**Product:** three-phase AC servo motor, shaft height 48, with a holding brake and a multiturn encoder

**Who needs it, and why**
- Builders of packaging, handling and assembly machines.
- Their axes must restart without homing and hold a hanging load when power fails.

**Performance**
- 4.5 Nm at stall, 3.7 Nm at 3000 rpm (1.2 kW), 12 Nm peak.
- Holds 3 Nm with the power off.
- Reads the angle in steps of 0.001° or finer, over at least 3000 turns. Keeps its position without power or battery.
- Bears 600 N across the middle of the shaft end, with 20,000 h bearing life at 3000 rpm.

**What it must fit**
- Flange to IEC 60072 FF100: 96 mm square, spigot 80 j6 × 3 mm, four M6 screws on a 100 mm circle, put in from the motor's side.
- Plain shaft end 19 k6 × 40 mm with an M6 centre thread.
- Our inverter: 400 V mains, 600 V DC link, 5 A continuous, 12 A peak.
- Power plug M23, six contacts: three phases, earth and 24 V for the brake.
- Signal plug RJ45 with two 24 V contacts and an IP67 hood.

**Size and mass**
- Body within the flange's 96 mm square, connections aside.
- At most 290 mm behind the flange face, 100 mm above the axis, and 9 kg.

**Environment**
- Up to 40 °C, dust and splashing water: IP64. No fan.

**Installation and service**
- The power cable leaves toward the shaft or to either side, chosen at the machine.
- A faulty encoder is replaced at the machine without setting up commutation again.

**Business**
- 20,000 a year.
- Works cost of €260 or less.
- Shorter and longer motors with other torques will follow and must reuse most of the tooling.

**Design reasoning**

**What the numbers ask**

At 3000 rpm (314 rad/s), 3.7 Nm is 1.16 kW. The inverter's 12 A must give 12 Nm, so the motor needs over 1 Nm/A with some allowance for saturation. I aim at 1.13 Nm/A. Stall then takes 4.5 / 1.13 = 4.0 A of the 5 A available. The hot back EMF at 3000 rpm is 1.13 / √3 × 314 = 205 V, against about 600 / √2 = 424 V from the link.

**Torque inside a 96 mm square**

1. **The sheet stack is the outer wall.** The alternative is a round 88 mm stack in a 4 mm aluminium housing. Its yoke would still carry the flux. But it adds a casting and a shrink fit to every motor, a die for every length, and a joint in the heat's path. The cost aim and the later lengths decide against it. The stack is 105 mm long: 198 slotted sheets of 0.5 mm M400-50A, and six ring-shaped end sheets at each end that seat the shields. Resin closes the edges and takes the paint.

2. **Nine tooth coils, six poles.** A distributed winding spans 60° a coil and its heads cross. A tooth coil spans 40° and crosses nothing, which shortens heads and motor. Each has 60 turns of 0.8 mm wire, with three coils in series a phase. At stall the copper carries 4 / 0.50 = 8 A/mm² and loses 3 × 4² × 1.5 Ω = 72 W cold.

3. **Surface magnets in four staggered rows.** The rotor is 35 mm across, with a 0.3 mm glass-fibre band and a 0.5 mm running gap. Cogging repeats every 360 / 18 = 20°, so four rows 5° apart spread over one period. One sintered core pack serves all rows, because it has a keyway for each. At 12 Nm each pack puts 3 / 0.010 = 300 N on the key, about 13 MPa.

4. **Insulation for a hot winding.** PPS-GF40 end insulators and 0.5 mm PPSU liners suit class F. The liners stand 3.5 mm beyond the iron for creepage.

**Keeping a brake gap of 0.25 mm**

5. **The brake sits at the drive end.** At the rear, the stack's length tolerance of ±0.25 mm could use up the whole gap. In front, the brake stands next to the located bearing. A bought 4 Nm permanent-magnet brake closes without current. Its body also clamps the bearing's outer ring, and a picked shim sets the gap.

6. **Bearings 6204 in front, 6202 behind.** Their centres are 186.5 mm apart, and the 600 N acts 34 mm ahead of the front one. That bearing carries 600 × 220.5 / 186.5 = 709 N. With a 12.8 kN rating, its fatigue life is about 33,000 h. The rear bearing floats against an 82 N wave spring. The C45 shaft sees 24 MPa of bending at its 19 mm circlip groove, or 72 MPa if the notch triples it, against a fatigue strength of about 250 MPa.

**Clamping sheets between castings**

7. **Two pinwheels of screws.** The corner channels that let a key reach the mounting screws leave eight shoulders. Four M5 × 130 tie screws clamp the stack between intermediate and rear shields. Four M5 × 60 screws hold the flange housing, their heads sunk below the flange face. At 5 kN a tie screw, friction carries 4 × 5000 × 0.1 × 0.045 = 90 Nm, against a peak of 12 Nm. Spring pins clock the stack and earth it.

8. **Die-cast A380 for all four housings.** Milling them from solid wastes metal and machine time at 20,000 a year. Die casting pays for its tools and gives cored, even walls. It asks for 0.8° to 4° of draft and 0.5 mm of stock on the turned end faces.

**An encoder that comes off at the machine**

9. **A plug-in coupling.** An encoder clamped directly to the shaft saves parts but must be aligned when replaced. Here two hubs and a sprung disc plug together. All four lugs differ in width (2.5, 5.5, 3 and 4 mm), so they join one way only. Each module's zero is stored on a gauge. A 1.2 mm gap in front of the disc takes length tolerances and heat.

10. **A bought encoder core.** It gives 20 bits a turn and counts 4096 turns by gears, without a battery. It sits with its interface board in a cup held by four screws.

**Leads and leaks**

11. **Blind plugs where housings part.** The brake's pair runs through a 4 mm channel in the stack to a floating plug that meets its socket as the flange housing closes. The winding sensor plugs in the same way as the module goes on. Phase leads rise from the star board into a swivelling M23 connector.

12. **Seals.** O-rings close the flange housing, connector and module. Lobes in the shields break their spigots into arcs, so the stack's two seams are closed by sealant on the end faces. At the shaft, a 0.25 mm gap stands before the sealed bearing.

**Making**

- Four housings: die-cast A380, turned, milled and drilled; painted on the finished motor.
- Sheets: progressive die; the stack is laser-welded in four notches.
- End insulators: moulded PPS-GF40. Liners: cut from PPSU profile. Wedges and phase separators: die-cut PPSU.
- Shaft: turned, milled and ground C45. Core packs: sintered steel. Balance rings: turned 6061-T6.
- Coupling hubs: sintered steel, broached, lugs milled. Disc: moulded PPSU. Encoder carrier: stamped galvanised steel.
- Star and interface boards: four-layer FR4.
- Tie screws: cold-headed 23MnB4, rolled, hardened.
- Caps: moulded LDPE (power) and TPE (signal).
- Bought: bearings, brake, encoder core, connectors, magnets, key, springs, seals and standard screws.

**Assembly and service**

1. Stack, gauge and weld the sheets. Fit insulators and liners, wind, wedge, solder the star board, draw in the brake leads, impregnate.
2. Fit plugs, earth terminal and wave spring in the shields. Lead the power loom out through the pad and clamp the stack.
3. Build the rotor, band and balance it. Fit the rear bearing, coupling hub and brake, check the gap by feeler, then fit the front bearing.
4. Screw the brake into the flange housing, guide the rotor in between centres and tighten the housing.
5. Fit the connector, then the encoder module, then the caps.

The encoder module comes off with four screws. The brake needs the motor opened. The star board is set in resin and is replaced only with the wound stator. A rear shield that has been off needs fresh sealant.

**Check against the brief**

- 4.5 Nm at stall and 3.7 Nm at 3000 rpm: current and voltage suffice. Winding rise is estimated at 98 to 99 K against class F's 105 K; to be tested.
- 12 Nm peak: estimated 12.3 Nm at 12 A, a thin margin; to be tested. If torque or winding rise fails, the stack must be longer.
- Holding 3 Nm: met at the brake's rated 4 Nm; its maker must still confirm 3 Nm in the hot motor. The brake does not hold the full stall torque.
- Encoder: met, 0.00034° steps and 4096 turns. Its cup is estimated at 105 °C against the core's 115 °C; to be tested.
- 600 N for 20,000 h: met for fatigue, about 33,000 h. Grease life in the hot motor is to be worked out from the bearing maker's data and tested.
- Flange and shaft end: met, spigot 80 j6 × 3 mm, four 6.6 mm holes on 100 mm, shaft 19 k6 × 40 mm with M6 thread. Mounting access: met, the channels take an 11 mm washer.
- Plugs: met for the M23 with six pins and the RJ45 with two 24 V contacts. The IP67 hood's fit isn't shown: seat and latch lugs must be compared with the buyer's plug.
- Inverter: met at stall, 4.0 A of 5 A; the peak is covered above.
- Body: met, 96 mm square. Length: met, 257 mm, or 258.3 mm over the signal cap, of 290 mm. Height: met, 89.7 mm of 100 mm. Mass: met by estimate, 8.0 kg of 9 kg.
- IP64: to be tested. The shaft gap is not meant for an oil-filled gearbox.
- 40 °C without a fan: to be tested with the winding rise.
- Cable forward or to either side: met, the swivel turns 135° one way and 195° the other. Turned straight to the rear, the power plug would meet the upright signal plug.
- Encoder replacement: met by the one-way coupling and stored zero. Repeatability is to be tested.
- 20,000 a year: the processes suit it; cycle times for winding and assembly have yet to be worked out.
- €260: not costed, which must be done before release. The stack as wall, die casting and one core pack for all rows serve it.
- Shared tooling: met. Castings, sheets, insulators and encoder module stay; shaft, key, tie screws, liners and other stack-length items change.

design.py (build123d, millimetres) builds the pieces and their assembly, and ends with product, the parts list, where each made piece names the folder of its shop programs. Its other words: bodies: what moves as one, the first standing still; joins: how the copies of a body hold; joints: a tree, each at 0 in the pose drawn; holds_by: the pair that keeps a setting, or hand, or load; flexible: thin and springy; cables: drawn only; order: each copy with the way it comes from, and how far; show: about six seconds of the product at work; stands: false if it is held, hung or bolted down; mounted: what a wall, door or bench holds; in_place: wound, tied or threaded where it sits; carries: the load of its use; yearly: how many are made in a year; spec: the ratings, loads, sizes and flows of such a product; drives: what moves each axis; tools: tool points with their payload. Part 1 of 3:

FILE: design.py
"""AC servo motor, shaft height 48: six poles, 4.5 Nm at stall, 3000 rpm, holding brake, multiturn encoder.

Pieces on the motor's axis are drawn with z along it, toward the encoder, and y up.
"""
from math import cos, pi, radians, sin, tan

from build123d import *


# Body, from the flange face to the rear
FRAME = 96
AXIS_HEIGHT = FRAME / 2
HOUSING_LENGTH, MIDDLE_LENGTH, STACK_LENGTH, REAR_LENGTH, CUP_LENGTH = 54, 21, 105, 39, 38
STACK_AT = HOUSING_LENGTH + MIDDLE_LENGTH
REAR_AT = STACK_AT + STACK_LENGTH
CUP_AT = REAR_AT + REAR_LENGTH
BODY_SECTION = (60, 8, 2)  # width of the flats, radius in the corner channels, radius of the edges
HOUSING_SECTION = (59.5, 5.5, 1.5)  # its channels take an M6 washer to ISO 7092
PANEL_HEIGHT, PANEL_FLOOR, PANEL_END = 37, 47.2, 11
POCKET_DEPTH, POCKET_R, SPOT_FACE_D = 9.5, 5.5, 9.5
SEAM_LAND, SEAM_STEP = 2, 0.2  # the narrow band in front of the stack

# Die castings
STOCK = 0.5  # left on faces that are machined
DRAFT_LONG, DRAFT_DEEP, DRAFT, DRAFT_RIB = 0.8, 1.1, 1.5, 3
CORNER, LEAD_IN = 1.5, 0.5  # cast fillets, chamfers on fits
PLAY, SNUG, FIRM, TIGHT = 0.08, 0.01, 0.02, 0.03  # off a spigot (H8/f7), on a k6 seat or m6 dowel, on a keyed and a plain press seat
WEB, RIB = 4, 3
CORE_D, LOBE_REACH = 6.8, 44.5  # cored holes and lobes that keep the walls even
SHOULDER_CORE, SHOULDER_CORE_AT = (10.8, 7.8), 22.4  # oval cores: length and width, and how far aside
MIDDLE_LOBES, REAR_LOBES = [(-19.3, -13.5), (-8.5, 15.5)], [(-26, -13.5), (-8.5, 8.5), (13.5, 19.3)]

# Flange, IEC 60072 FF100: spigot 80 j6, four holes on 100
FLANGE_THICK, FLANGE_CORNER, FLANGE_BEVEL = 10, 19, 1
SPIGOT_D, SPIGOT_HEIGHT = 80, 3
MOUNT_CIRCLE, MOUNT_HOLE = 100, 6.6
RECESS_D = 73
RECESS_EDGE, RECESS_FLOOR, FRONT_HUB_D, FRONT_HUB_AT = 2.5, 8, 55, 1
SHAFT_HOLE, FRONT_WALL_END, SHOULDER_D = 20.5, 4.5, 41  # a wall covers the front bearing, with a narrow gap round the shaft

# Tie screws and housing screws stand in two opposite pinwheels. All screws but the earth's are set with threadlocker.
SCREW_OUT, SCREW_ASIDE = 42, 23.5
COUNTERBORE_D, COUNTERBORE_DEPTH = 10, 5.5
CLEARANCE = {2.5: 2.7, 3: 3.4, 4: 4.5, 5: 5.5}
PITCH = {2.5: 0.45, 3: 0.5, 4: 0.7, 5: 0.8, 6: 1}
TIE_LENGTH, TIE_ROLLED, TIE_SHANK_D, HOUSING_SCREW_LENGTH = 130, 22, 4.48, 60
TIE_HEAD, TIE_SOCKET = [(TIE_SHANK_D / 2, -0.3), (2.55, 0), (4.25, 0), (4.25, 4.6), (3.85, 5), (0, 5)], (4, 2.7)
TIE_THREAD, HOUSING_THREAD = 15.5, 13.5
DOWEL_D, DOWEL_HOLE, DOWEL_DEPTH = 3, 3.1, 7
SPRING_PIN_D, SPRING_PIN_HOLE, DOWEL_AT = 2, 2.1, (-11, -44.2)  # 1.5 d inside the castings; 12 Nm asks 265 N of a pin that shears at 1400
DOWEL_LENGTH, LONG_DOWEL_LENGTH = 12, 30
JOINT_D, JOINT_LENGTH, JOINT_BORE = 83, 6, 77  # spigot between housing and intermediate shield
REGISTER_D, REGISTER_LENGTH, ROOM_D = 87, 3, 83  # spigots into the stack
CORD, GROOVE_DEPTH, GROOVE_WIDTH, GROOVE_AT = 1.5, 1.15, 2, 2  # O-rings

# Bearings, sealed on both sides and greased for life: bore, inner ring, outside, width
FRONT_BEARING, FRONT_BEARING_AT = (20, 28.6, 47, 14), 7  # 6204, located
REAR_BEARING, REAR_BEARING_AT = (15, 21.4, 35, 11), 195  # 6202, floating
BALL_TRACK = 1.2  # depth of the raceway
SHAFT_CLIP = (19, 1.3, 1.2)  # DIN 471: groove, its width, clip
BEARING_SHIM = (20.1, 28, 0.5)  # DIN 988, picked to leave no play between the clip and the inner ring
SHAFT_CLIP_AT = FRONT_BEARING_AT - BEARING_SHIM[2] - SHAFT_CLIP[2]
SHAFT_GROOVE = (SHAFT_CLIP_AT, SHAFT_CLIP_AT + SHAFT_CLIP[1])
SPRING_ROOM, SPRING_FREE, SPRING_STRIP, SPRING_TURNS = 4.5, 7.5, 0.5, 3  # 82 N at 900 MPa, 27 N/mm

# Holding brake: its body is also the cap that clamps the front bearing's outer ring
BRAKE_AT, BRAKE_LENGTH, BRAKE_D, BRAKE_GAP = 25, 24, 56, 0.25
BRAKE_FLANGE_D, BRAKE_FLANGE, BRAKE_CIRCLE, BRAKE_THREAD = 72, 4, 64, 7
BRAKE_BOSSES_AT = BRAKE_AT - 0.2  # they stay clear of its flange, so that the screws' force goes through the ring
SHIM_D, SHIM = 37, 0.5  # DIN 988, picked from the gauged lengths of shaft and brake before the hub is pressed on
BRAKE_PLUG_R, BRAKE_LUG_FROM, BRAKE_LUG_WIDTH = 34, 29.5, 13

# Brake and sensor plug in as their housings close: a socket snaps into a plate, a plug floats in a cast web
SOCKET_WINDOW, SOCKET_LENGTH, SOCKET_PLATE = (4.6, 6), 6, 1.5
PLUG_GAP, PLUG_WEB, PLUG_FLANGE, PLUG_FLOAT = 3, 3.5, 1, 0.3
PLUG_BACK = PLUG_GAP + PLUG_WEB + PLUG_FLANGE
BRAKE_SOCKET_AT = HOUSING_LENGTH - JOINT_LENGTH - PLUG_GAP

# Shaft: end 19 k6 x 40 to IEC 60072, centre hole DIN 332 DR M6
END_D, END_LENGTH = 19, 40
END_THREAD, END_CENTRE, STUB_CENTRE = 16, 9, 3.6
NECK_D, HUB_SEAT_D, HUB_SEAT_AT, COLLAR_D, COLLAR_AT = 25, 26, 53, 28.5, 66
HUB_GRIP = 0.05  # the brake's hub has no key: its seat is s6, for an H7 bore
CORE_SEAT_D, TAIL_D, STUB_D, STUB_AT = 20, 19, 8, 206.5
FRONT_RING_SEAT_D, REAR_RING_SEAT_D = 22, 19.5  # each balance ring has a short seat of its own
KEY, KEY_LENGTH, KEY_SUNK, KEYWAY_DEPTH = 3, 92, 1.8, 1.4  # section of DIN 6885
FLAT = 0.5  # depth of the flats under the coupling's hubs; the shaft's is in line with its key

# Rotor: four rows of six magnets, north and south outward in turn, staggered against cogging
POLES, PACKS, PACK_LENGTH, STAGGER = 6, 4, 24, 5
ROTOR_D, MAGNET_THICK, MAGNET_WIDTH, NOTCH_R = 35, 4, 14, 0.75
BAND, AIR_GAP, RING_THICK = 0.3, 0.5, 4
PACKS_AT = STACK_AT + (STACK_LENGTH - PACKS * PACK_LENGTH) / 2
PACKS_END = PACKS_AT + PACKS * PACK_LENGTH
KEY_AT = PACKS_END - 1.5 - KEY_LENGTH / 2
PACK_TURNS = [STAGGER * (k - (PACKS - 1) / 2) + 360 / POLES * n for k, n in enumerate((0, 1, 3, 4))]  # a keyway for each row

# Stator: nine tooth coils of 60 turns, three in series a phase, in star: 1.13 Nm/A when hot, 1.5 ohm when cold
SHEET, TEETH, TOOTH_WIDTH, RESIN = 0.5, 9, 7.5, 0.25
WELD_NOTCH = (4, 1)  # width and depth: a laser seam along each flat joins all sheets, and so earths them
SLOT_OPENING, SHOE_R, YOKE_R, SLOT_CORNER = 2.2, 20.3, 35, 0.8
CHANNEL_D, CHANNEL_R, SLEEVE_OVER = 4, 38.7, 14  # way for the brake's leads
LINER, LINER_PLAY, WEDGE_WIDTH, WEDGE_THICK, SEPARATOR_WIDTH = 0.5, 0.05, 5.6, 0.5, 15.1
LINER_OVER = 3.5  # the liners stand so far beyond the iron: the winding's creepage path
INSULATOR_PLATE, INSULATOR_WALL, INSULATOR_HEIGHT = 2, 1.5, 12.5
COIL_FROM, COIL_TO, COIL_GAP, COIL_TAIL = 21.5, 34.2, 1.6, (30.5, 7)
STAR_BOARD_D, STAR_BOARD_BORE, BOARD = 76, 40, 1.6
TAIL_HOLE, PHASE_HOLE = 1.3, 1.8
SENSOR, SENSOR_ANGLE = (3, 4, 10), 210  # it lies on the back of one coil's head; its leads pass 6 from the nearest live pad
SENSOR_R = COIL_TO + SENSOR[0] / 2
BOARD_NOTCHES = [(CHANNEL_R, 90, CHANNEL_D + 1), (37, SENSOR_ANGLE, 6)]  # for brake and sensor leads: radius, angle, diameter
BORE_D = ROTOR_D + 2 * (BAND + AIR_GAP)
IRON_AT, IRON_LENGTH = STACK_AT + REGISTER_LENGTH, STACK_LENGTH - 2 * REGISTER_LENGTH
IRON_END = IRON_AT + IRON_LENGTH
SHEETS, END_SHEETS = round(IRON_LENGTH / SHEET), round(REGISTER_LENGTH / SHEET)
HALF_PITCH = 180 / TEETH
TOOTH_ANGLES = [90 + 2 * HALF_PITCH * (k - 1) for k in range(TEETH)]
SLOT_ANGLES = [a + HALF_PITCH for a in TOOTH_ANGLES]
STAR_BOARD_AT = IRON_END + INSULATOR_HEIGHT

# Rear shield
PAD_WIDTH, PAD_TOP = 48, 49
REAR_BEVEL_D, REAR_BEVEL = 101, 20  # the corners fall away from this circle at this angle
REAR_HUB_D, REAR_HUB_AT, REAR_LIP, REAR_LIP_D = 43, 14, 3, 24
EARTH_R, EARTH_ANGLE, EARTH_BOSS_TOP, EARTH_THREAD = 31, -10, 25, 8.5
EARTH_LUG, EARTH_WASHER = 0.8, (4.3, 8, 0.5)
SENSOR_WAY_R, SENSOR_WAY_ANGLE = 28, 190
CUP_PILOT_D, CUP_PILOT, CUP_SEAL_D = 70, 2, 82

# Power connector, size 1: M23 x 1, on a flange of 28
CONNECTOR_AT, BASE_WIDTH, BASE_HEIGHT, BASE_EAR, BASE_PITCH = 19.5, 28, 11.5, 4, 22
BARREL_HEIGHT, BARREL_D, BARREL_LENGTH, ELBOW_D = 25, 28, 23, 26
THREAD_D, THREAD_LENGTH, SLEEVE_D, LEAD_HOLE, BASE_THREAD = 23, 17, 21, 18, 7
PIN_CIRCLE, INSERT_AT, INSERT_LENGTH = 10, 18, 8
CAP_LENGTH, CAP_RIM_D, CAP_RIM, CAP_FLUTES, CAP_SCALLOPS = 20, 29.5, 4.5, 24, 6
LID_SCREW_AT, GRIP_AT = 11, 9.5  # behind and in front of the swivel's axis
POWER_LEAD_D, BUNDLE_R, BUNDLE_AT = 2.2, 2.4, 10.5  # the leads are tied into a loom so far under the pad

# Encoder module
RIM_BASE_D, RIM_TOP_D, RIM_LENGTH, CUP_END_D = 87, 86, 13, 72
RIDGE_END_D, RIDGE_FROM, RIDGE_TO = 77, -5, 48  # angles above the level
FLUTE_R, FLUTE_WIDTH, FLUTE_AT, SCREW_FLUTE, PLAIN_FLUTE = 38.5, 6, 9, 38, 5
CUP_WALL, CUP_MOUTH_D, CUP_THREAD = 2.5, 80, 8
SEALING_RING = (3.7, 5.9, 1)  # DIN 7603 under the module's screws, which stand inside its O-ring
TOWER_FROM, TOWER_TO, TOWER_WIDTH, TOWER_TOP = 11, 36, 17.5, 47
LID_THICK, LID_BRIM, SKIRT, SKIRT_FRONT, SKIRT_REAR = 2.5, 1.5, 1.8, 3.5, 9.5
JACK, JACK_AT = (13, 15.6, 14), 25  # RJ45 jack: across, along, deep
HOOD_SEAT, HOOD_DEPTH = (15, 18, 2.5), 4  # milled collar in which an IP67 RJ45 plug's hood seals: across, along, corner
LATCH_OUT, LATCH_WIDTH, LATCH_AT, LATCH_ROOM = 0.8, 5, 43.7, 3.5  # two lugs under which that hood latches
LATCH_ROOT = TOWER_WIDTH / 2 + 0.2
CARRIER_SEAT, CARRIER_THICK, CARRIER_R, SHORT_THREAD = 4, SOCKET_PLATE, 29.5, 5.5
ENCODER_D, ENCODER_LENGTH, ENCODER_PILOT_D, ENCODER_CIRCLE = 36, 19, 20, 29
LINK_BOARD_D, LINK_BOARD_SEAT, LINK_BOARD_R = 50, 29, 21
HEADER_R, HEADER_HEIGHT, SIGNAL_HEADER, ENCODER_HEADER = 21.4, 5.5, 65, 300  # upright sockets that face the cup's mouth

# Oldham coupling. All four lugs differ, so it plugs together one way only; sprung jaws grip each with 8 N, free of play to 0.25 Nm.
COUPLING_D, COUPLING_HUB, COUPLING_DISC, ENCODER_HUB_WIDTH = 22, 4.5, 4, 11
COUPLING_GAP, DISC_PLAY = 1.2, 0.3  # in front of the disc, for 0.6 of stack, castings and heat; and behind it
MOTOR_LUGS, ENCODER_LUGS = (2.5, 5.5), (3, 4)  # widths
LUG_FROM, LUG_HEIGHT, LUG_LEAD = 8.5, 4.4, 0.6
JAW, JAW_FROM, JAW_GRIP, PEG_HEIGHT = 1.5, 4.5, 0.08, 4  # each jaw is drawn JAW_GRIP into its lug
ENCODER_SHAFT_D, DISC_PIN_D, DISC_WEB, DISC_FLOAT, DISC_THREAD = 6, 4.4, 1.8, 0.4, 7
BOND_PLAY = 0.03  # off the encoder's shaft, for retaining compound


def polar(r, angle, aside=0):
    a = radians(angle)
    return (r * cos(a) - aside * sin(a), r * sin(a) + aside * cos(a))


def slope(length, angle):
    return length * tan(radians(angle))


QUARTERS = (0, 90, 180, 270)
TIE_SCREWS = [polar(SCREW_OUT, a, SCREW_ASIDE) for a in QUARTERS]
HOUSING_SCREWS = [polar(SCREW_OUT, a, -SCREW_ASIDE) for a in QUARTERS]
MOUNT_HOLES = [polar(MOUNT_CIRCLE / 2, a + 45) for a in QUARTERS]
BRAKE_SCREWS = [polar(BRAKE_CIRCLE / 2, a + 45) for a in QUARTERS]
SCREW_FLUTES = [SCREW_FLUTE, 180 - SCREW_FLUTE, 180 + SCREW_FLUTE, -SCREW_FLUTE]
PLAIN_FLUTES = [PLAIN_FLUTE, 180 - PLAIN_FLUTE]
CUP_SCREWS = [polar(FLUTE_R, a) for a in SCREW_FLUTES]
CUP_DOWEL = polar(FLUTE_R, PLAIN_FLUTES[1])
CARRIER_SCREWS = [polar(CARRIER_R, a) for a in SCREW_FLUTES]
EARTH_AT, SENSOR_WAY = polar(EARTH_R, EARTH_ANGLE), polar(SENSOR_WAY_R, SENSOR_WAY_ANGLE)
ENCODER_SCREWS = [polar(ENCODER_CIRCLE / 2, a) for a in (90, 210, 330)]
LINK_BOARD_SCREWS = [polar(LINK_BOARD_R, a) for a in (30, 150, 270)]
BASE_SCREWS = [(i * BASE_PITCH / 2, j * BASE_PITCH / 2) for i in (-1, 1) for j in (-1, 1)]
PHASE_PADS = [polar(COIL_TAIL[0] + 1, a) for a in TOOTH_ANGLES[:3]]
PINS = [polar(PIN_CIRCLE / 2, 30 + 60 * k) for k in range(6)]
ON_FACE = (Align.CENTER, Align.CENTER, Align.MIN)
UNDER_FACE = (Align.CENTER, Align.CENTER, Align.MAX)


def outline(points, plane=Plane.XY):
    """A closed outline; a point's third number rounds that corner."""
    with BuildSketch() as sketch:
        with BuildLine():
            Polyline([p[:2] for p in points], close=True)
        make_face()
        for x, y, radius in (p for p in points if len(p) == 3):
            fillet(sketch.vertices().sort_by_distance((x, y, 0))[0], radius)
    return plane * sketch.sketch


def profile(points):
    """Half a section, as radius and z."""
    return outline(points, Plane.XZ)


def band(inner_d, outer_d, z0, z1):
    """Half the section of a plain ring."""
    return profile([(inner_d / 2, z0), (outer_d / 2, z0), (outer_d / 2, z1), (inner_d / 2, z1)])


def body_corners(flat, channel_r, edge_r, inset=0):
    out, side = FRAME / 2 - inset, flat / 2 - inset
    corner = [(out, side, edge_r - inset), (side, side, channel_r + inset), (side, out, edge_r - inset)]
    return [(*polar(x, a, y), r) for a in QUARTERS for x, y, r in corner]


def circles(places, d, z):
    with BuildSketch(Plane.XY.offset(z)) as sketch:
        with Locations(*places):
            Circle(d / 2)
    return sketch.sketch


def spokes(angles, r0, r1, width, z):
    """Round-ended bars between two radii."""
    with BuildSketch(Plane.XY.offset(z)) as sketch:
        for angle in angles:
            with Locations(polar((r0 + r1) / 2, angle)):
                SlotCenterToCenter(r1 - r0, width, rotation=angle)
    return sketch.sketch


def shoulder_cores(side, z):
    """An oval core in each of four shoulders: side 1 by the tie screws, -1 by the housing screws."""
    with BuildSketch(Plane.XY.offset(z)) as sketch:
        with PolarLocations(SCREW_OUT, 4), Locations((0, side * SHOULDER_CORE_AT)):
            SlotOverall(*SHOULDER_CORE, rotation=90)
    return sketch.sketch


def lobes(spans, z, grow=0):
    """Where a shield's room reaches out behind each flat."""
    with BuildSketch(Plane.XY.offset(z)) as sketch:
        for a, b in spans:
            with PolarLocations(LOBE_REACH - 9, 4), Locations((0, (a + b) / 2)):
                RectangleRounded(18 + 2 * grow, b - a + 2 * grow, 2.2)
    return sketch.sketch


def plug_window(r, angle, z):
    """The narrow end of the cored window in which a plug floats."""
    with BuildSketch(Plane.XY.offset(z)) as sketch:
        with Locations(polar(r, angle)):
            RectangleRounded(*[side + 2 * PLUG_FLOAT for side in SOCKET_WINDOW], 0.6, rotation=angle)
    return sketch.sketch


def drill_depth(size, thread):
    return thread + 2.5 * PITCH[size]


def blind_hole(d, depth):
    """A drilled hole with its point, along +z."""
    with BuildPart() as hole:
        revolve(profile([(0, 0), (d / 2, 0), (d / 2, depth), (0, depth + slope(d / 2, 20))]), Axis.Z)
    return hole.part


def tapped_hole(size, thread):
    with BuildPart() as hole:
        add(blind_hole(size - PITCH[size], drill_depth(size, thread)))
        Cylinder(size / 2, thread, align=ON_FACE)
    return hole.part


def from_front(places, z=0):
    return [Location((x, y, z)) for x, y in places]


def from_rear(places, z):
    return [Location((x, y, z), (180, 0, 0)) for x, y in places]


def flange_housing_casting():
    back, seat = HOUSING_LENGTH + STOCK, FRONT_BEARING_AT + STOCK
    nose, web, hub_end = -SPIGOT_HEIGHT - STOCK, RECESS_FLOOR + WEB, BRAKE_BOSSES_AT + STOCK
    hub, bore, room = FRONT_HUB_D / 2, (FRONT_BEARING[2] - STOCK) / 2, (JOINT_D - STOCK) / 2
    hole, shoulder, spigot = SHAFT_HOLE / 2 - STOCK, SHOULDER_D / 2, SPIGOT_D / 2 + STOCK
    with BuildPart() as casting:
        with BuildSketch(Plane.XY.offset(FLANGE_BEVEL)) as plate:
            RectangleRounded(FRAME, FRAME, FLANGE_CORNER)
        extrude(amount=FLANGE_THICK - FLANGE_BEVEL, taper=DRAFT_LONG)
        extrude(plate.sketch, amount=-FLANGE_BEVEL - STOCK, taper=25)
        extrude(outline(body_corners(*HOUSING_SECTION), Plane.XY.offset(FLANGE_BEVEL)), amount=back - FLANGE_BEVEL, taper=DRAFT_LONG)
        revolve(profile([(0, nose), (spigot, nose), (spigot + slope(SPIGOT_HEIGHT, 4), -STOCK), (0, -STOCK)]), Axis.Z)
        # recess inside the spigot, and the cored hole for the shaft
        revolve(profile([(0, nose), (RECESS_D / 2, nose), (RECESS_D / 2 - slope(RECESS_EDGE - nose, 4), RECESS_EDGE, 3),
                         (hub + 0.7, RECESS_FLOOR, CORNER), (hub, FRONT_HUB_AT, 1), (hole, FRONT_HUB_AT),
                         (hole - 0.3, FRONT_WALL_END), (0, FRONT_WALL_END)]), Axis.Z, mode=Mode.SUBTRACT)
        # bearing seat, cored from the rear
        revolve(profile([(0, FRONT_WALL_END), (shoulder - 0.3, FRONT_WALL_END, 0.8), (shoulder, seat),
                         (bore - slope(hub_end - seat, DRAFT), seat, 0.8), (bore, hub_end), (0, hub_end)]), Axis.Z, mode=Mode.SUBTRACT)
        # room for the brake, with four bosses and eight ribs round the hub
        revolve(profile([(0, hub_end), (hub - 1, hub_end), (hub - 0.3, web, CORNER), (room - slope(back - RIB, DRAFT_DEEP), RIB, 1.2),
                         (room, back), (0, back)]), Axis.Z, mode=Mode.SUBTRACT)
        with BuildPart(mode=Mode.PRIVATE) as ribs:
            extrude(spokes([a + 45 for a in QUARTERS], hub + 0.5, BRAKE_CIRCLE / 2, 8, RIB), amount=hub_end - RIB, taper=2.2)
            extrude(spokes(range(0, 360, 45), hub - 1, room, RIB + 1, RIB), amount=BRAKE_AT - 2 * RIB, taper=2.2)
            revolve(profile([(0, 0), (room + 3, 0), (room + 3, RIB + 0.2), (room - 3.5, RIB + 0.2), (hub, web - 1.5), (0, web - 1.5)]),
                    Axis.Z, mode=Mode.SUBTRACT)
        add(ribs.part)
        # cored shoulders
        extrude(shoulder_cores(1, back), amount=WEB - back, taper=DRAFT_DEEP, mode=Mode.SUBTRACT)
        extrude(shoulder_cores(-1, back), amount=COUNTERBORE_DEPTH + WEB - back, taper=DRAFT_DEEP, mode=Mode.SUBTRACT)
        extrude(circles(HOUSING_SCREWS, COUNTERBORE_D - STOCK, -STOCK), amount=COUNTERBORE_DEPTH, taper=DRAFT_RIB, mode=Mode.SUBTRACT)
        extrude(circles(MOUNT_HOLES, MOUNT_HOLE - STOCK, -STOCK), amount=FLANGE_THICK + STOCK, taper=DRAFT_RIB, mode=Mode.SUBTRACT)
        # side panels
        with BuildSketch(Plane.XY.offset(FLANGE_THICK + STOCK)):
            with GridLocations(2 * PANEL_FLOOR + 4, 0, 2, 1):
                RectangleRounded(4, PANEL_HEIGHT - 1, 0.4)
        extrude(amount=HOUSING_LENGTH, taper=-DRAFT_LONG, mode=Mode.SUBTRACT)
    return casting.part


def make_flange_housing():
    hole, bore, spigot = SHAFT_HOLE / 2, FRONT_BEARING[2] / 2, SPIGOT_D / 2
    joint, joint_floor = JOINT_D / 2, HOUSING_LENGTH - JOINT_LENGTH - 1
    with BuildPart() as housing:
        add(flange_housing_casting())
        # flange face and spigot
        revolve(profile([(0, -10), (FRAME, -10), (FRAME, 0), (spigot, 0), (spigot, LEAD_IN - SPIGOT_HEIGHT),
                         (spigot - LEAD_IN, -SPIGOT_HEIGHT), (0, -SPIGOT_HEIGHT)]), Axis.Z, mode=Mode.SUBTRACT)
        # hole for the shaft, bearing seat, the brake's bosses, rear joint
        revolve(profile([(0, FRONT_HUB_AT), (hole + LEAD_IN, FRONT_HUB_AT), (hole, FRONT_HUB_AT + LEAD_IN), (hole, FRONT_BEARING_AT),
                         (bore, FRONT_BEARING_AT), (bore, BRAKE_BOSSES_AT - LEAD_IN), (bore + LEAD_IN, BRAKE_BOSSES_AT),
                         (BRAKE_FLANGE_D / 2 + 1, BRAKE_BOSSES_AT), (BRAKE_FLANGE_D / 2 + 1, joint_floor), (joint, joint_floor),
                         (joint, HOUSING_LENGTH - 1), (joint + LEAD_IN, HOUSING_LENGTH), (FRAME, HOUSING_LENGTH),
                         (FRAME, HOUSING_LENGTH + 1), (0, HOUSING_LENGTH + 1)]), Axis.Z, mode=Mode.SUBTRACT)
        extrude(circles(MOUNT_HOLES, MOUNT_HOLE, 0), amount=FLANGE_THICK, mode=Mode.SUBTRACT)
        extrude(circles(HOUSING_SCREWS, CLEARANCE[5], 0), amount=HOUSING_LENGTH, mode=Mode.SUBTRACT)
        extrude(circles(HOUSING_SCREWS, COUNTERBORE_D, 0), amount=COUNTERBORE_DEPTH, mode=Mode.SUBTRACT)
        with Locations(*from_rear(BRAKE_SCREWS, BRAKE_BOSSES_AT)):
            add(tapped_hole(3, BRAKE_THREAD), mode=Mode.SUBTRACT)
        with Locations(*from_rear([DOWEL_AT], HOUSING_LENGTH)):
            add(blind_hole(SPRING_PIN_HOLE, DOWEL_DEPTH - 1), mode=Mode.SUBTRACT)
    return housing.part


def intermediate_shield_casting():
    nose, back, tail = -JOINT_LENGTH - STOCK, MIDDLE_LENGTH + STOCK, MIDDLE_LENGTH + REGISTER_LENGTH + STOCK
    joint, register, floor = JOINT_D / 2 + STOCK, REGISTER_D / 2 + STOCK, POCKET_DEPTH - STOCK
    with BuildPart() as casting:
        extrude(outline(body_corners(*BODY_SECTION, SEAM_STEP), Plane.XY.offset(back)), amount=-back - STOCK, taper=DRAFT)
        extrude(outline(body_corners(*BODY_SECTION), Plane.XY.offset(back)), amount=-SEAM_LAND - STOCK, taper=DRAFT)
        # open pockets for the tie screws' heads
        with BuildSketch(Plane.XY.offset(floor)):
            with Locations(*[polar(SCREW_OUT + POCKET_R, a, SCREW_ASIDE + POCKET_R) for a in QUARTERS]):
                RectangleRounded(4 * POCKET_R, 4 * POCKET_R, POCKET_R)
        extrude(amount=-floor - STOCK, taper=-DRAFT, mode=Mode.SUBTRACT)
        # ends of the side panels
        with BuildSketch(Plane.XY.offset(PANEL_END)):
            with GridLocations(2 * PANEL_FLOOR + 3.5, 0, 2, 1):
                RectangleRounded(4, PANEL_HEIGHT, 0.4)
        extrude(amount=-PANEL_END - STOCK, taper=-DRAFT, mode=Mode.SUBTRACT)
        # both spigots, and the room for the winding head
        revolve(profile([(0, nose), (joint - 0.2, nose), (joint + 0.1, 0), (joint + 0.1, back), (register + 0.2, back),
                         (register, tail), (0, tail)]), Axis.Z)
        revolve(profile([(0, nose), (JOINT_BORE / 2, nose), (ROOM_D / 2 - 0.6, POCKET_DEPTH + 4), (ROOM_D / 2, tail), (0, tail)]),
                Axis.Z, mode=Mode.SUBTRACT)
        extrude(lobes(MIDDLE_LOBES, tail), amount=RIB - tail, taper=2, mode=Mode.SUBTRACT)
        extrude(circles(TIE_SCREWS, CLEARANCE[5] - STOCK, back), amount=floor - back, taper=2.5, mode=Mode.SUBTRACT)
        extrude(circles(HOUSING_SCREWS, 3.8, -STOCK), amount=12, taper=2.5, mode=Mode.SUBTRACT)
        extrude(circles(HOUSING_SCREWS, CORE_D - 0.8, back), amount=-6.5, taper=4, mode=Mode.SUBTRACT)
        # lug for the brake's plug
        with BuildSketch(Plane.XY.offset(nose)):
            with Locations((0, BRAKE_LUG_FROM)):
                RectangleRounded(BRAKE_LUG_WIDTH, JOINT_BORE / 2 + 2 - BRAKE_LUG_FROM, CORNER, align=(Align.CENTER, Align.MIN))
        extrude(amount=PLUG_WEB + STOCK, taper=DRAFT_RIB)
        extrude(plug_window(BRAKE_PLUG_R, 90, nose), amount=PLUG_WEB + STOCK, taper=-DRAFT_RIB, mode=Mode.SUBTRACT)
    return casting.part


def make_intermediate_shield():
    joint, register, tail = (JOINT_D - PLAY) / 2, (REGISTER_D - PLAY) / 2, MIDDLE_LENGTH + REGISTER_LENGTH - LEAD_IN
    with BuildPart() as shield:
        add(intermediate_shield_casting())
        revolve(profile([(0, -10), (FRAME, -10), (FRAME, 0), (joint, 0), (joint, LEAD_IN - JOINT_LENGTH),
                         (joint - LEAD_IN, -JOINT_LENGTH), (0, -JOINT_LENGTH)]), Axis.Z, mode=Mode.SUBTRACT)
        revolve(band(JOINT_D - 2 * GROOVE_DEPTH, FRAME, -GROOVE_AT - GROOVE_WIDTH, -GROOVE_AT), Axis.Z, mode=Mode.SUBTRACT)
        revolve(profile([(0, tail), (register - LEAD_IN, tail), (register, tail - LEAD_IN), (register, MIDDLE_LENGTH),
                         (FRAME, MIDDLE_LENGTH), (FRAME, tail + 5), (0, tail + 5)]), Axis.Z, mode=Mode.SUBTRACT)
        extrude(circles(TIE_SCREWS, CLEARANCE[5], POCKET_DEPTH), amount=MIDDLE_LENGTH, mode=Mode.SUBTRACT)
        # bare seats under the tie screws' heads carry the earth
        extrude(circles(TIE_SCREWS, SPOT_FACE_D, 0), amount=POCKET_DEPTH, mode=Mode.SUBTRACT)
        extrude(circles([DOWEL_AT], SPRING_PIN_D, 0), amount=MIDDLE_LENGTH, mode=Mode.SUBTRACT)
        with Locations(*from_front(HOUSING_SCREWS)):
            add(tapped_hole(5, HOUSING_THREAD), mode=Mode.SUBTRACT)
    return shield.part


def on_pad(x=0, along=0):
    """A place on the rear shield's pad, with z into the metal."""
    return Location((x, PAD_TOP, CONNECTOR_AT + along), (90, 0, 0))


SPRING_FLOOR = REAR_BEARING_AT + REAR_BEARING[3] + SPRING_ROOM - REAR_AT


def rear_shield_casting():
    nose, back, web = -REGISTER_LENGTH - STOCK, REAR_LENGTH + STOCK, REAR_LENGTH - WEB
    register, room, hub = REGISTER_D / 2 + STOCK, ROOM_D / 2, REAR_HUB_D / 2
    bore, floor, lip = (REAR_BEARING[2] - STOCK) / 2, SPRING_FLOOR - STOCK, SPRING_FLOOR + REAR_LIP
    pilot, tail = CUP_PILOT_D / 2 + STOCK, back + CUP_PILOT
    with BuildPart() as casting:
        extrude(outline(body_corners(*BODY_SECTION), Plane.XY.offset(-STOCK)), amount=back + STOCK, taper=DRAFT_LONG)
        # pad for the connector
        with BuildSketch(Plane.XY.offset(-STOCK)):
            with Locations((0, PAD_TOP - 1.2)):
                Trapezoid(PAD_WIDTH + 4, 4, 60)
        extrude(amount=back + STOCK, taper=DRAFT_LONG)
        revolve(profile([(REAR_BEVEL_D / 2 - 1.5, back), (60, back - slope(61.5 - REAR_BEVEL_D / 2, REAR_BEVEL)), (60, back)]),
                Axis.Z, mode=Mode.SUBTRACT)
        # both spigots, the room for the leads, and the bearing's hub
        revolve(profile([(0, nose), (register, nose), (register + 0.2, -STOCK), (pilot + 0.2, back), (pilot, tail), (0, tail)]), Axis.Z)
        revolve(profile([(0, nose), (room, nose), (room - slope(web - nose, DRAFT), web, CORNER), (hub + 0.8, web, CORNER),
                         (hub, REAR_HUB_AT, 1), (bore, REAR_HUB_AT), (bore - slope(floor - REAR_HUB_AT, 2), floor, 0.8),
                         (REAR_LIP_D / 2 + 0.3, floor), (REAR_LIP_D / 2, lip), (bore + 0.5, lip, CORNER), (bore + 1, REAR_LENGTH - STOCK),
                         (pilot - 2.7, REAR_LENGTH - STOCK, 0.8), (pilot - 2.4, tail), (0, tail)]), Axis.Z, mode=Mode.SUBTRACT)
        extrude(lobes(REAR_LOBES, nose), amount=web - nose, taper=DRAFT, mode=Mode.SUBTRACT)
        # ribs, and bosses for the encoder module and the earth screw
        extrude(spokes((15, 165, 255, 285), hub - 1, room + 1, RIB + 1, web + 1), amount=-10, taper=DRAFT_RIB)
        extrude(spokes(SCREW_FLUTES, FLUTE_R, FLUTE_R + 3, 7.2, web + 1), amount=-9, taper=DRAFT_RIB)
        extrude(spokes(PLAIN_FLUTES[1:], FLUTE_R, FLUTE_R + 5.5, 6.2, web + 1), amount=-8, taper=DRAFT_RIB)
        extrude(circles([EARTH_AT], 9.4, web + 1), amount=EARTH_BOSS_TOP - web - 1, taper=DRAFT_RIB)
        extrude(circles([EARTH_AT], 3, EARTH_BOSS_TOP), amount=EARTH_THREAD, taper=DRAFT_RIB, mode=Mode.SUBTRACT)
        extrude(plug_window(SENSOR_WAY_R, SENSOR_WAY_ANGLE, web + PLUG_WEB), amount=-PLUG_WEB, taper=-DRAFT_RIB, mode=Mode.SUBTRACT)
        extrude(circles(TIE_SCREWS, 3.8, -STOCK), amount=12, taper=2.5, mode=Mode.SUBTRACT)
        extrude(circles(TIE_SCREWS, CORE_D, back), amount=-19.5, taper=2, mode=Mode.SUBTRACT)
    return casting.part


def make_rear_shield():
    register, nose, bore = (REGISTER_D - PLAY) / 2, LEAD_IN - REGISTER_LENGTH, REAR_BEARING[2] / 2
    pilot, tail = (CUP_PILOT_D - PLAY) / 2, REAR_LENGTH + CUP_PILOT
    with BuildPart() as shield:
        add(rear_shield_casting())
        revolve(profile([(0, -10), (FRAME, -10), (FRAME, 0), (register, 0), (register, nose + LEAD_IN), (register - LEAD_IN, nose),
                         (bore + LEAD_IN, nose), (bore + LEAD_IN, REAR_HUB_AT), (bore, REAR_HUB_AT + LEAD_IN), (bore, SPRING_FLOOR),
                         (0, SPRING_FLOOR)]), Axis.Z, mode=Mode.SUBTRACT)
        revolve(profile([(0, tail), (pilot - LEAD_IN, tail), (pilot, tail - LEAD_IN), (pilot, REAR_LENGTH), (FRAME, REAR_LENGTH),
                         (FRAME, tail + 5), (0, tail + 5)]), Axis.Z, mode=Mode.SUBTRACT)
        revolve(band(CUP_SEAL_D, CUP_SEAL_D + 2 * GROOVE_WIDTH, REAR_LENGTH - GROOVE_DEPTH, REAR_LENGTH), Axis.Z, mode=Mode.SUBTRACT)
        with Locations(on_pad()):
            Box(FRAME, FRAME, 2, align=UNDER_FACE, mode=Mode.SUBTRACT)
            Cylinder(LEAD_HOLE / 2, 11, align=ON_FACE, mode=Mode.SUBTRACT)
            Cone(LEAD_HOLE / 2 + LEAD_IN, LEAD_HOLE / 2, LEAD_IN, align=ON_FACE, mode=Mode.SUBTRACT)
        with Locations(*[on_pad(*place) for place in BASE_SCREWS]):
            add(tapped_hole(3, BASE_THREAD), mode=Mode.SUBTRACT)
        with Locations(*from_front(TIE_SCREWS)):
            add(tapped_hole(5, TIE_THREAD), mode=Mode.SUBTRACT)
        with Locations(*from_front([EARTH_AT], EARTH_BOSS_TOP)):
            add(tapped_hole(4, EARTH_THREAD), mode=Mode.SUBTRACT)
        with Locations(*from_rear(CUP_SCREWS, REAR_LENGTH)):
            add(tapped_hole(3, CUP_THREAD), mode=Mode.SUBTRACT)
        with Locations(*from_front([DOWEL_AT])):
            add(blind_hole(SPRING_PIN_D - 0.1, DOWEL_DEPTH + 1.5), mode=Mode.SUBTRACT)
            Cylinder(SPRING_PIN_D / 2, DOWEL_DEPTH + 0.5, align=ON_FACE, mode=Mode.SUBTRACT)
        with Locations(*from_rear([CUP_DOWEL], REAR_LENGTH)):
            add(blind_hole(DOWEL_D - 0.2, DOWEL_DEPTH + 1.5), mode=Mode.SUBTRACT)
            Cylinder(DOWEL_D / 2, DOWEL_DEPTH + 0.5, align=ON_FACE, mode=Mode.SUBTRACT)
    return shield.part


def tower_plan(grow=0):
    """The signal socket's tower from above: across, and along the axis from the jack's middle."""
    half, front, rear = TOWER_WIDTH / 2 + grow, TOWER_FROM - JACK_AT - grow, TOWER_TO - JACK_AT + grow
    return [(-half, front, half - 1), (half, front, half - 1), (half, rear, 1.5 + grow / 2), (-half, rear, 1.5 + grow / 2)]


def over_jack(height):
    """A level plane over the jack, facing the axis."""
    return Plane((0, height, JACK_AT), x_dir=(1, 0, 0), z_dir=(0, -1, 0))


def sector(r, start, end, z):
    with BuildSketch(Plane.XY.offset(z)) as sketch:
        with BuildLine():
            rim = CenterArc((0, 0), r, start, end - start)
            Polyline(rim @ 1, polar(r - 8, end), polar(r - 8, start), rim @ 0)
        make_face()
    return sketch.sketch


JACK_SEAT = TOWER_TOP - HOOD_DEPTH - JACK[2]


def encoder_housing_outside():
    with BuildPart() as outside:
        revolve(profile([(0, -STOCK), (RIM_BASE_D / 2, -STOCK), (RIM_TOP_D / 2, RIM_LENGTH), (CUP_END_D / 2, CUP_LENGTH, 1),
                         (0, CUP_LENGTH)]), Axis.Z)
        # a ridge on each side, flutes for the screws, and the tower for the signal socket
        for start, end in ((RIDGE_FROM, RIDGE_TO), (180 - RIDGE_TO, 180 - RIDGE_FROM)):
            loft([sector(RIM_TOP_D / 2 - 0.2, start - 1, end + 1, RIM_LENGTH - 0.5), sector(RIDGE_END_D / 2 + 0.2, start, end, CUP_LENGTH - 2),
                  sector(RIDGE_END_D / 2 - 0.6, start + 0.8, end - 0.8, CUP_LENGTH - 1)], ruled=True)
        extrude(spokes(SCREW_FLUTES + PLAIN_FLUTES, FLUTE_R, FLUTE_R + 8, FLUTE_WIDTH, FLUTE_AT), amount=CUP_LENGTH, taper=-1, mode=Mode.SUBTRACT)
        extrude(outline(tower_plan(), over_jack(TOWER_TOP)), amount=JACK[2] + 2, taper=-DRAFT)
        # a ramped rib on each side of the tower is undercut into a latch lug
        for height, out, grow in ((TOWER_TOP - 0.5, -0.1, 0), (LATCH_AT + 1, LATCH_OUT, 0.1), (LATCH_AT - 8, LATCH_OUT + 0.25, 0.6)):
            with BuildSketch(over_jack(height)):
                Rectangle(TOWER_WIDTH + 2 * out, LATCH_WIDTH + grow)
        loft(ruled=True)
    return outside.part


def encoder_housing_room():
    """It follows the flutes, and leaves bosses for the carrier, the board and the jack."""
    floor, mouth = CUP_LENGTH - CUP_WALL, CUP_MOUTH_D / 2
    with BuildPart() as room:
        revolve(profile([(0, -STOCK), (mouth, -STOCK), (mouth - 0.6, RIM_LENGTH), (CUP_END_D / 2 - CUP_WALL, floor, CORNER), (0, floor)]), Axis.Z)
        extrude(spokes(SCREW_FLUTES + PLAIN_FLUTES, FLUTE_R, FLUTE_R + 5, FLUTE_WIDTH + 4, -STOCK), amount=CUP_LENGTH, taper=-DRAFT, mode=Mode.SUBTRACT)
        extrude(spokes(SCREW_FLUTES, CARRIER_R, FLUTE_R, 6.2, CARRIER_SEAT - STOCK), amount=CUP_LENGTH, taper=-DRAFT, mode=Mode.SUBTRACT)
        # a module that is offered upside down stops with this rib on the dowel
        extrude(spokes([-PLAIN_FLUTE], FLUTE_R, FLUTE_R + 5, DOWEL_D + 2, -STOCK), amount=CUP_LENGTH, taper=-DRAFT, mode=Mode.SUBTRACT)
        extrude(circles(LINK_BOARD_SCREWS, 5.5, LINK_BOARD_SEAT), amount=CUP_LENGTH - LINK_BOARD_SEAT, taper=-DRAFT_RIB, mode=Mode.SUBTRACT)
        with BuildSketch(Plane.XY.offset(TOWER_FROM + 3)):
            with Locations((0, JACK_SEAT + 8)):
                RectangleRounded(TOWER_WIDTH + 1, 20, 2)
        extrude(amount=CUP_LENGTH, taper=-2, mode=Mode.SUBTRACT)
    return room.part


def jack_pocket():
    """The jack's seat, with a window for its leads."""
    with BuildPart() as pocket:
        with BuildSketch(over_jack(JACK_SEAT)):
            RectangleRounded(JACK[0] + 0.2, JACK[1] + 0.2, 1)
        extrude(amount=JACK_SEAT - TOWER_TOP, taper=-DRAFT)
        with BuildSketch(over_jack(JACK_SEAT)):
            RectangleRounded(JACK[0] - 3, JACK[1] - 3, CORNER)
        extrude(amount=4, taper=DRAFT_RIB)
    return pocket.part


def make_encoder_housing():
    pilot = CUP_PILOT_D / 2
    with BuildPart() as housing:
        add(encoder_housing_outside())
        add(encoder_housing_room(), mode=Mode.SUBTRACT)
        add(jack_pocket(), mode=Mode.SUBTRACT)
        revolve(profile([(0, -1), (FRAME, -1), (FRAME, 0), (pilot + LEAD_IN, 0), (pilot, LEAD_IN), (pilot, CARRIER_SEAT), (0, CARRIER_SEAT)]),
                Axis.Z, mode=Mode.SUBTRACT)
        extrude(circles(CUP_SCREWS, CLEARANCE[3], 0), amount=FLUTE_AT, mode=Mode.SUBTRACT)
        with Locations(*from_front(CARRIER_SCREWS, CARRIER_SEAT)):
            add(tapped_hole(3, SHORT_THREAD), mode=Mode.SUBTRACT)
        with Locations(*from_front(LINK_BOARD_SCREWS, LINK_BOARD_SEAT)):
            add(tapped_hole(2.5, SHORT_THREAD), mode=Mode.SUBTRACT)
        with Locations(*from_front([CUP_DOWEL])):
            add(blind_hole(DOWEL_HOLE, DOWEL_DEPTH - 1), mode=Mode.SUBTRACT)
        # sealing collar and latch lugs for the signal plug's hood
        with BuildSketch(over_jack(TOWER_TOP)):
            RectangleRounded(*HOOD_SEAT)
        extrude(amount=HOOD_DEPTH, mode=Mode.SUBTRACT)
        with BuildSketch(over_jack(LATCH_AT)):
            with GridLocations(2 * LATCH_ROOT + 2, 0, 2, 1):
                Rectangle(2, LATCH_WIDTH + 2)
        extrude(amount=LATCH_ROOM, mode=Mode.SUBTRACT)
    return housing.part


def make_signal_cap():
    """Its lid's underside is z = 0; the skirt stands along +z, cut back where the encoder housing rises."""
    front, rear = TOWER_FROM - JACK_AT, TOWER_TO - JACK_AT
    with BuildPart() as cap:
        extrude(outline(tower_plan(SKIRT)), amount=SKIRT_REAR, taper=1)
        extrude(outline(tower_plan(-0.2)), amount=SKIRT_REAR, taper=-DRAFT, mode=Mode.SUBTRACT)
        # it stretches over the latch lugs in two shallow grooves
        with BuildSketch():
            RectangleRounded(TOWER_WIDTH + LATCH_OUT + 0.4, LATCH_WIDTH + 1, 0.3)
        extrude(amount=SKIRT_REAR, taper=-DRAFT, mode=Mode.SUBTRACT)
        extrude(outline([(front - 5, SKIRT_FRONT), (front + 2, SKIRT_FRONT), (rear - 2, SKIRT_REAR), (front - 5, SKIRT_REAR)], Plane.YZ),
                amount=TOWER_WIDTH, both=True, mode=Mode.SUBTRACT)
        extrude(outline(tower_plan(SKIRT + LID_BRIM)), amount=-LID_THICK, taper=DRAFT_RIB)
        fillet(cap.edges().group_by(Axis.Z)[0], 0.6)
        with BuildSketch(Plane.XY.offset(-LID_THICK)):
            with Locations((0, -2)):
                RectangleRounded(6, 6, 1)
        extrude(amount=-0.4, taper=10)
    return cap.part


def make_power_cap():
    """z = 0 is its closed face; it grips the connector's M23 thread."""
    r, rim, floor, grip = BARREL_D / 2, CAP_RIM_D / 2, CAP_LENGTH - THREAD_LENGTH, THREAD_D / 2 - 0.12
    with BuildPart() as cap:
        revolve(profile([(0, 0.6), (5, 0.6), (5.3, 0.1), (6.2, 0.1), (6.5, 0.8), (11, 0.8), (11.6, 0), (rim - 0.15, 0, 0.6), (rim, CAP_RIM),
                         (r + 0.25, CAP_RIM), (r, CAP_LENGTH - 0.4), (grip + 0.8, CAP_LENGTH - 0.4), (grip + 0.3, CAP_LENGTH - 1.4),
                         (grip, floor + 3), (grip, floor), (0, floor)]), Axis.Z)
        extrude(circles([polar(rim + 0.7, 360 * k / CAP_FLUTES + 7.5) for k in range(CAP_FLUTES)], 2.4, 0), amount=CAP_RIM, taper=2, mode=Mode.SUBTRACT)
        extrude(circles([polar(rim + 8.2, 360 * k / CAP_SCALLOPS + 7.5) for k in range(CAP_SCALLOPS)], 18, 0), amount=CAP_RIM, taper=5, mode=Mode.SUBTRACT)
    return cap.part


def slot_corners():
    """One slot, about +x, from its opening round to its opening."""
    flank = slope(SHOE_R, HALF_PITCH) - TOOTH_WIDTH / 2 / cos(radians(HALF_PITCH))
    side = [(BORE_D / 2 - 1, -SLOT_OPENING / 2), (SHOE_R, -SLOT_OPENING / 2, 0.3), (SHOE_R, -flank, 0.3),
            (*polar(YOKE_R, -HALF_PITCH, TOOTH_WIDTH / 2), SLOT_CORNER)]
    return [*side, (YOKE_R / cos(radians(HALF_PITCH)), 0, SLOT_CORNER), *[(x, -y, *r) for x, y, *r in side[::-1]]]


def slots():
    with BuildSketch() as sketch:
        with PolarLocations(0, TEETH, SLOT_ANGLES[0]):
            add(outline(slot_corners()))
    return sketch.sketch


def sheet_corners():
    """The body's outline under the resin, with a notch for the weld in each flat."""
    out, (width, depth), corners = FRAME / 2 - RESIN, WELD_NOTCH, body_corners(*BODY_SECTION, RESIN)
    quarter = [(out, -width / 2), (out - depth, 0, 1), (out, width / 2), *corners[:3]]
    return [(*polar(x, a, y), *r) for a in QUARTERS for x, y, *r in quarter]


def sheet_face(bore):
    with BuildSketch() as sketch:
        add(outline(sheet_corners()))
        Circle(bore / 2, mode=Mode.SUBTRACT)
        add(circles(TIE_SCREWS, CLEARANCE[5], 0), mode=Mode.SUBTRACT)
        add(circles([DOWEL_AT], SPRING_PIN_D, 0), mode=Mode.SUBTRACT)
    return sketch.sketch


def make_lamination():
    with BuildPart() as sheet:
        with BuildSketch():
            add(sheet_face(BORE_D))
            add(slots(), mode=Mode.SUBTRACT)
            add(circles([(0, CHANNEL_R)], CHANNEL_D, 0), mode=Mode.SUBTRACT)
        extrude(amount=SHEET)
    return sheet.part


def make_end_sheet():
    """Six at each end of the stack make the seat for a shield's spigot."""
    with BuildPart() as sheet:
        extrude(sheet_face(REGISTER_D), amount=SHEET)
    return sheet.part


def make_stack_resin():
    """The stack is the motor's outer wall: the resin that sets the winding also closes the sheets' edges, and takes the paint."""
    with BuildPart() as resin:
        extrude(outline(body_corners(*BODY_SECTION)), amount=STACK_LENGTH)
        chamfer(resin.edges().filter_by(Plane.XY), SEAM_STEP)
        extrude(outline(sheet_corners()), amount=STACK_LENGTH, mode=Mode.SUBTRACT)
    return resin.part

def make_end_insulator():
    with BuildPart() as insulator:
        with BuildSketch():
            RegularPolygon(YOKE_R + INSULATOR_WALL, TEETH, major_radius=False, rotation=SLOT_ANGLES[0])
        extrude(amount=INSULATOR_HEIGHT, taper=DRAFT_LONG)
        with BuildSketch(Plane.XY.offset(INSULATOR_PLATE)):
            RegularPolygon(YOKE_R + 0.1, TEETH, major_radius=False, rotation=SLOT_ANGLES[0])
        extrude(amount=INSULATOR_HEIGHT, taper=-DRAFT_LONG, mode=Mode.SUBTRACT)
        with BuildSketch():
            add(slots())
            Circle(BORE_D / 2 + 0.3)
        extrude(amount=INSULATOR_PLATE, mode=Mode.SUBTRACT)
        # an eye holds the sleeve of the brake's leads
        with BuildSketch():
            with Locations((0, CHANNEL_R)):
                Circle(CHANNEL_D / 2 + INSULATOR_WALL)
                Circle(CHANNEL_D / 2, mode=Mode.SUBTRACT)
        extrude(amount=INSULATOR_PLATE)
        # a cheek on each tooth keeps the coil from the rotor
        with BuildSketch(Plane.XY.offset(INSULATOR_PLATE)):
            with PolarLocations(COIL_FROM - 1, TEETH, TOOTH_ANGLES[0]):
                RectangleRounded(INSULATOR_WALL, TOOTH_WIDTH - 0.5, 0.5)
        extrude(amount=LINER_OVER + 2, taper=DRAFT)
        # two ribs on each tooth back the liners' ends and carry the turns over them
        with BuildSketch(Plane.XY.offset(INSULATOR_PLATE)):
            with PolarLocations((COIL_FROM + YOKE_R) / 2, TEETH, TOOTH_ANGLES[0]), GridLocations(0, TOOTH_WIDTH - INSULATOR_WALL - 0.1, 1, 2):
                Rectangle(YOKE_R - COIL_FROM + 1.5, INSULATOR_WALL)
        extrude(amount=LINER_OVER - INSULATOR_PLATE)
        # a pocket in the wall holds the temperature sensor on its coil
        with BuildSketch():
            with Locations(polar(SENSOR_R + 1.5, SENSOR_ANGLE)):
                RectangleRounded(SENSOR[0] + 0.5, SENSOR[1] + 2 * INSULATOR_WALL + 0.4, 0.8, rotation=SENSOR_ANGLE)
        extrude(amount=INSULATOR_HEIGHT, taper=DRAFT_LONG)
        with BuildSketch(Plane.XY.offset(INSULATOR_PLATE)):
            with Locations(polar(SENSOR_R, SENSOR_ANGLE)):
                Rectangle(SENSOR[0] + 0.1, SENSOR[1] + 0.1, rotation=SENSOR_ANGLE)
        extrude(amount=INSULATOR_HEIGHT, taper=-DRAFT_LONG, mode=Mode.SUBTRACT)
    return insulator.part


LINER_LENGTH = IRON_LENGTH + 2 * LINER_OVER
SEPARATOR_LENGTH = IRON_LENGTH + 2 * (INSULATOR_HEIGHT - 1)
WEDGE_R = SHOE_R + LINER_PLAY + LINER


def liner_corners(inset):
    """From one lip round the slot to the other; the lips cover the tooth shoes and the wedge laps them."""
    lip, aside, bend = SHOE_R + inset, TOOTH_WIDTH / 2 + inset, SLOT_CORNER - inset
    flank = slope(lip, HALF_PITCH) - aside / cos(radians(HALF_PITCH))
    side = [(lip, -SLOT_OPENING / 2), (lip, -flank, bend), (*polar(YOKE_R - inset, -HALF_PITCH, aside), bend)]
    return [*side, ((YOKE_R - inset) / cos(radians(HALF_PITCH)), 0, SLOT_CORNER - inset), *[(x, -y, *r) for x, y, *r in side[::-1]]]


def liner_section():
    return outline(liner_corners(LINER_PLAY) + liner_corners(LINER_PLAY + LINER)[::-1])


def make_slot_liner():
    with BuildPart() as liner:
        extrude(liner_section(), amount=LINER_LENGTH)
    return liner.part


def make_slot_wedge():
    with BuildPart() as wedge:
        Box(WEDGE_THICK, WEDGE_WIDTH, LINER_LENGTH, align=(Align.MIN, Align.CENTER, Align.MIN))
    return wedge.part


def make_phase_separator():
    """It stands on the wedge, between the two coils of a slot and their heads."""
    with BuildPart() as separator:
        Box(SEPARATOR_WIDTH, WEDGE_THICK, SEPARATOR_LENGTH, align=(Align.MIN, Align.CENTER, Align.CENTER))
    return separator.part


def make_coil():
    """Round the tooth on +x, about the stack's middle, with both ends led to the star board."""
    with BuildPart() as coil:
        for r in (COIL_FROM, COIL_TO):
            half = slope(r, HALF_PITCH) - COIL_GAP / 2 / cos(radians(HALF_PITCH))
            build = half - TOOTH_WIDTH / 2 - LINER - LINER_PLAY
            with BuildSketch(Plane.YZ.offset(r)):
                RectangleRounded(2 * half, LINER_LENGTH + 2 * build, build)
        loft(ruled=True)
        Box(FRAME, TOOTH_WIDTH + 2 * (LINER + LINER_PLAY), LINER_LENGTH, mode=Mode.SUBTRACT)
        extrude(circles([(COIL_TAIL[0], side * COIL_TAIL[1]) for side in (-1, 1)], 1, IRON_LENGTH / 2), amount=INSULATOR_HEIGHT + BOARD + 1)
    return coil.part


def make_star_board():
    with BuildPart() as board:
        with BuildSketch():
            Circle(STAR_BOARD_D / 2)
            Circle(STAR_BOARD_BORE / 2, mode=Mode.SUBTRACT)
            for r, angle, size in BOARD_NOTCHES:
                add(circles([polar(r, angle)], size, 0), mode=Mode.SUBTRACT)
            add(circles(PHASE_PADS, PHASE_HOLE, 0), mode=Mode.SUBTRACT)
            add(circles([polar(COIL_TAIL[0], a, side * COIL_TAIL[1]) for a in TOOTH_ANGLES for side in (-1, 1)], TAIL_HOLE, 0), mode=Mode.SUBTRACT)
        extrude(amount=BOARD)
    return board.part


def make_temperature_sensor():
    with BuildPart() as sensor:
        Box(*SENSOR, align=ON_FACE)
    return sensor.part


# Each length of the shaft: diameter, and where it ends. The end and the bearing seats are k6.
SHAFT_STEPS = [(END_D + SNUG, 0), (FRONT_BEARING[0] + SNUG, FRONT_BEARING_AT + FRONT_BEARING[3]), (NECK_D, HUB_SEAT_AT),
               (HUB_SEAT_D + HUB_GRIP, COLLAR_AT), (COLLAR_D, PACKS_AT - RING_THICK), (FRONT_RING_SEAT_D + TIGHT, PACKS_AT - 0.2),
               (CORE_SEAT_D + FIRM, PACKS_END - 0.5), (REAR_RING_SEAT_D + TIGHT, PACKS_END + RING_THICK + 1), (TAIL_D, REAR_BEARING_AT),
               (REAR_BEARING[0] + SNUG, STUB_AT), (STUB_D + FIRM, STUB_AT + COUPLING_HUB)]
KEY_FLOOR = Plane((0, CORE_SEAT_D / 2 - KEY_SUNK, KEY_AT), x_dir=(0, 0, 1), z_dir=(0, 1, 0))


def shaft_contour(steps=SHAFT_STEPS):
    """Radius and z from end to end, with a lead-in on each step; a small step is all lead-in."""
    lead, first, last = 0.25, steps[0][0] / 2, steps[-1][0] / 2
    points = [(first - 1, -END_LENGTH), (first, 1 - END_LENGTH)]
    for (d, z), (following, _) in zip(steps, steps[1:]):
        r, rise = d / 2, (following - d) / 2
        shoulder = [(max(r, r + rise) - lead, z)] if abs(rise) > 0.45 else []
        points += [(r, z), *shoulder, (r + rise, z + 2 * lead)] if rise > 0 else [(r, z - 2 * lead), *shoulder, (r + rise, z)]
    return [*points, (last, steps[-1][1] - 2 * lead), (last - lead, steps[-1][1])]


def make_shaft():
    with BuildPart() as shaft:
        revolve(profile([(0, -END_LENGTH), *shaft_contour(), (0, SHAFT_STEPS[-1][1])]), Axis.Z)
        revolve(band(SHAFT_CLIP[0], COLLAR_D, *SHAFT_GROOVE), Axis.Z, mode=Mode.SUBTRACT)
        with Locations((0, 0, -END_LENGTH)):
            add(tapped_hole(6, END_THREAD), mode=Mode.SUBTRACT)
            Cone(END_CENTRE / 2, 0, slope(END_CENTRE / 2, 60), align=ON_FACE, mode=Mode.SUBTRACT)
        with Locations(*from_rear([(0, 0)], SHAFT_STEPS[-1][1])):
            Cone(STUB_CENTRE / 2, 0, slope(STUB_CENTRE / 2, 60), align=ON_FACE, mode=Mode.SUBTRACT)
        with BuildSketch(KEY_FLOOR):
            SlotOverall(KEY_LENGTH, KEY)
        extrude(amount=KEY, mode=Mode.SUBTRACT)
        with Locations((0, STUB_D / 2 - FLAT, STUB_AT)):
            Box(STUB_D, 2 * FLAT, COUPLING_HUB, align=(Align.CENTER, Align.MIN, Align.MIN), mode=Mode.SUBTRACT)
    return shaft.part


def make_rotor_key():
    with BuildPart() as key:
        with BuildSketch():
            SlotOverall(KEY_LENGTH - 0.2, KEY)
        extrude(amount=KEY)
    return key.part


def pack_bore(d):
    with BuildSketch() as sketch:
        Circle(d / 2)
        for turn in PACK_TURNS:
            with Locations(polar(CORE_SEAT_D / 2, 90 - turn)):
                RectangleRounded(2 * KEYWAY_DEPTH, KEY + 0.05, 0.2, rotation=90 - turn)
    return sketch.sketch


def make_rotor_pack():
    """A dimple marks the first row's keyway; the other rows take the next ones in turn."""
    flat = ROTOR_D / 2 - MAGNET_THICK
    with BuildPart() as pack:
        with BuildSketch():
            RegularPolygon(flat, POLES, major_radius=False, rotation=180 / POLES)
            with PolarLocations(flat / cos(pi / POLES), POLES, 180 / POLES):
                Circle(NOTCH_R, mode=Mode.SUBTRACT)
            add(pack_bore(CORE_SEAT_D), mode=Mode.SUBTRACT)
        extrude(amount=PACK_LENGTH)
        Cone(CORE_SEAT_D / 2 + LEAD_IN, CORE_SEAT_D / 2, LEAD_IN, align=ON_FACE, mode=Mode.SUBTRACT)
        extrude(circles([polar(flat - 2, 90 - PACK_TURNS[0], KEY)], 1.6, PACK_LENGTH), amount=-0.3, taper=30, mode=Mode.SUBTRACT)
    return pack.part


def make_magnet():
    with BuildPart() as magnet:
        with BuildSketch():
            Circle(ROTOR_D / 2)
            with Locations((ROTOR_D / 2, 0)):
                Rectangle(2 * MAGNET_THICK, MAGNET_WIDTH, mode=Mode.INTERSECT)
        extrude(amount=PACK_LENGTH - 0.2)
    return magnet.part


def make_magnet_band():
    with BuildPart() as wrap:
        revolve(band(ROTOR_D, ROTOR_D + 2 * BAND, 0, PACKS * PACK_LENGTH), Axis.Z)
    return wrap.part


def balance_ring(seat_d):
    """Doubly tight, as aluminium outgrows the hot shaft; the chamfered face leads."""
    with BuildPart() as ring:
        revolve(band(seat_d - TIGHT, ROTOR_D - 1, 0, RING_THICK), Axis.Z)
        chamfer(ring.edges().filter_by(GeomType.CIRCLE).group_by(Axis.Z)[-1], LEAD_IN)
    return ring.part


def make_front_balance_ring():
    return balance_ring(FRONT_RING_SEAT_D)


def make_balance_ring():
    return balance_ring(REAR_RING_SEAT_D)


def bearing_ring(bore, track_d, outside, width, inner):
    with BuildPart() as ring:
        revolve(band(bore, track_d, 0, width) if inner else band(track_d + 0.2, outside, 0, width), Axis.Z)
        chamfer(ring.edges().filter_by(GeomType.CIRCLE), LEAD_IN)
        with Locations((0, 0, width / 2)):
            Torus(track_d / 2, BALL_TRACK if inner else BALL_TRACK - 0.06, mode=Mode.SUBTRACT if inner else Mode.ADD)
    return ring.part


def make_front_bearing_inner():
    return bearing_ring(*FRONT_BEARING, inner=True)


def make_front_bearing_outer():
    return bearing_ring(*FRONT_BEARING, inner=False)


def make_rear_bearing_inner():
    return bearing_ring(*REAR_BEARING, inner=True)


def make_rear_bearing_outer():
    return bearing_ring(*REAR_BEARING, inner=False)
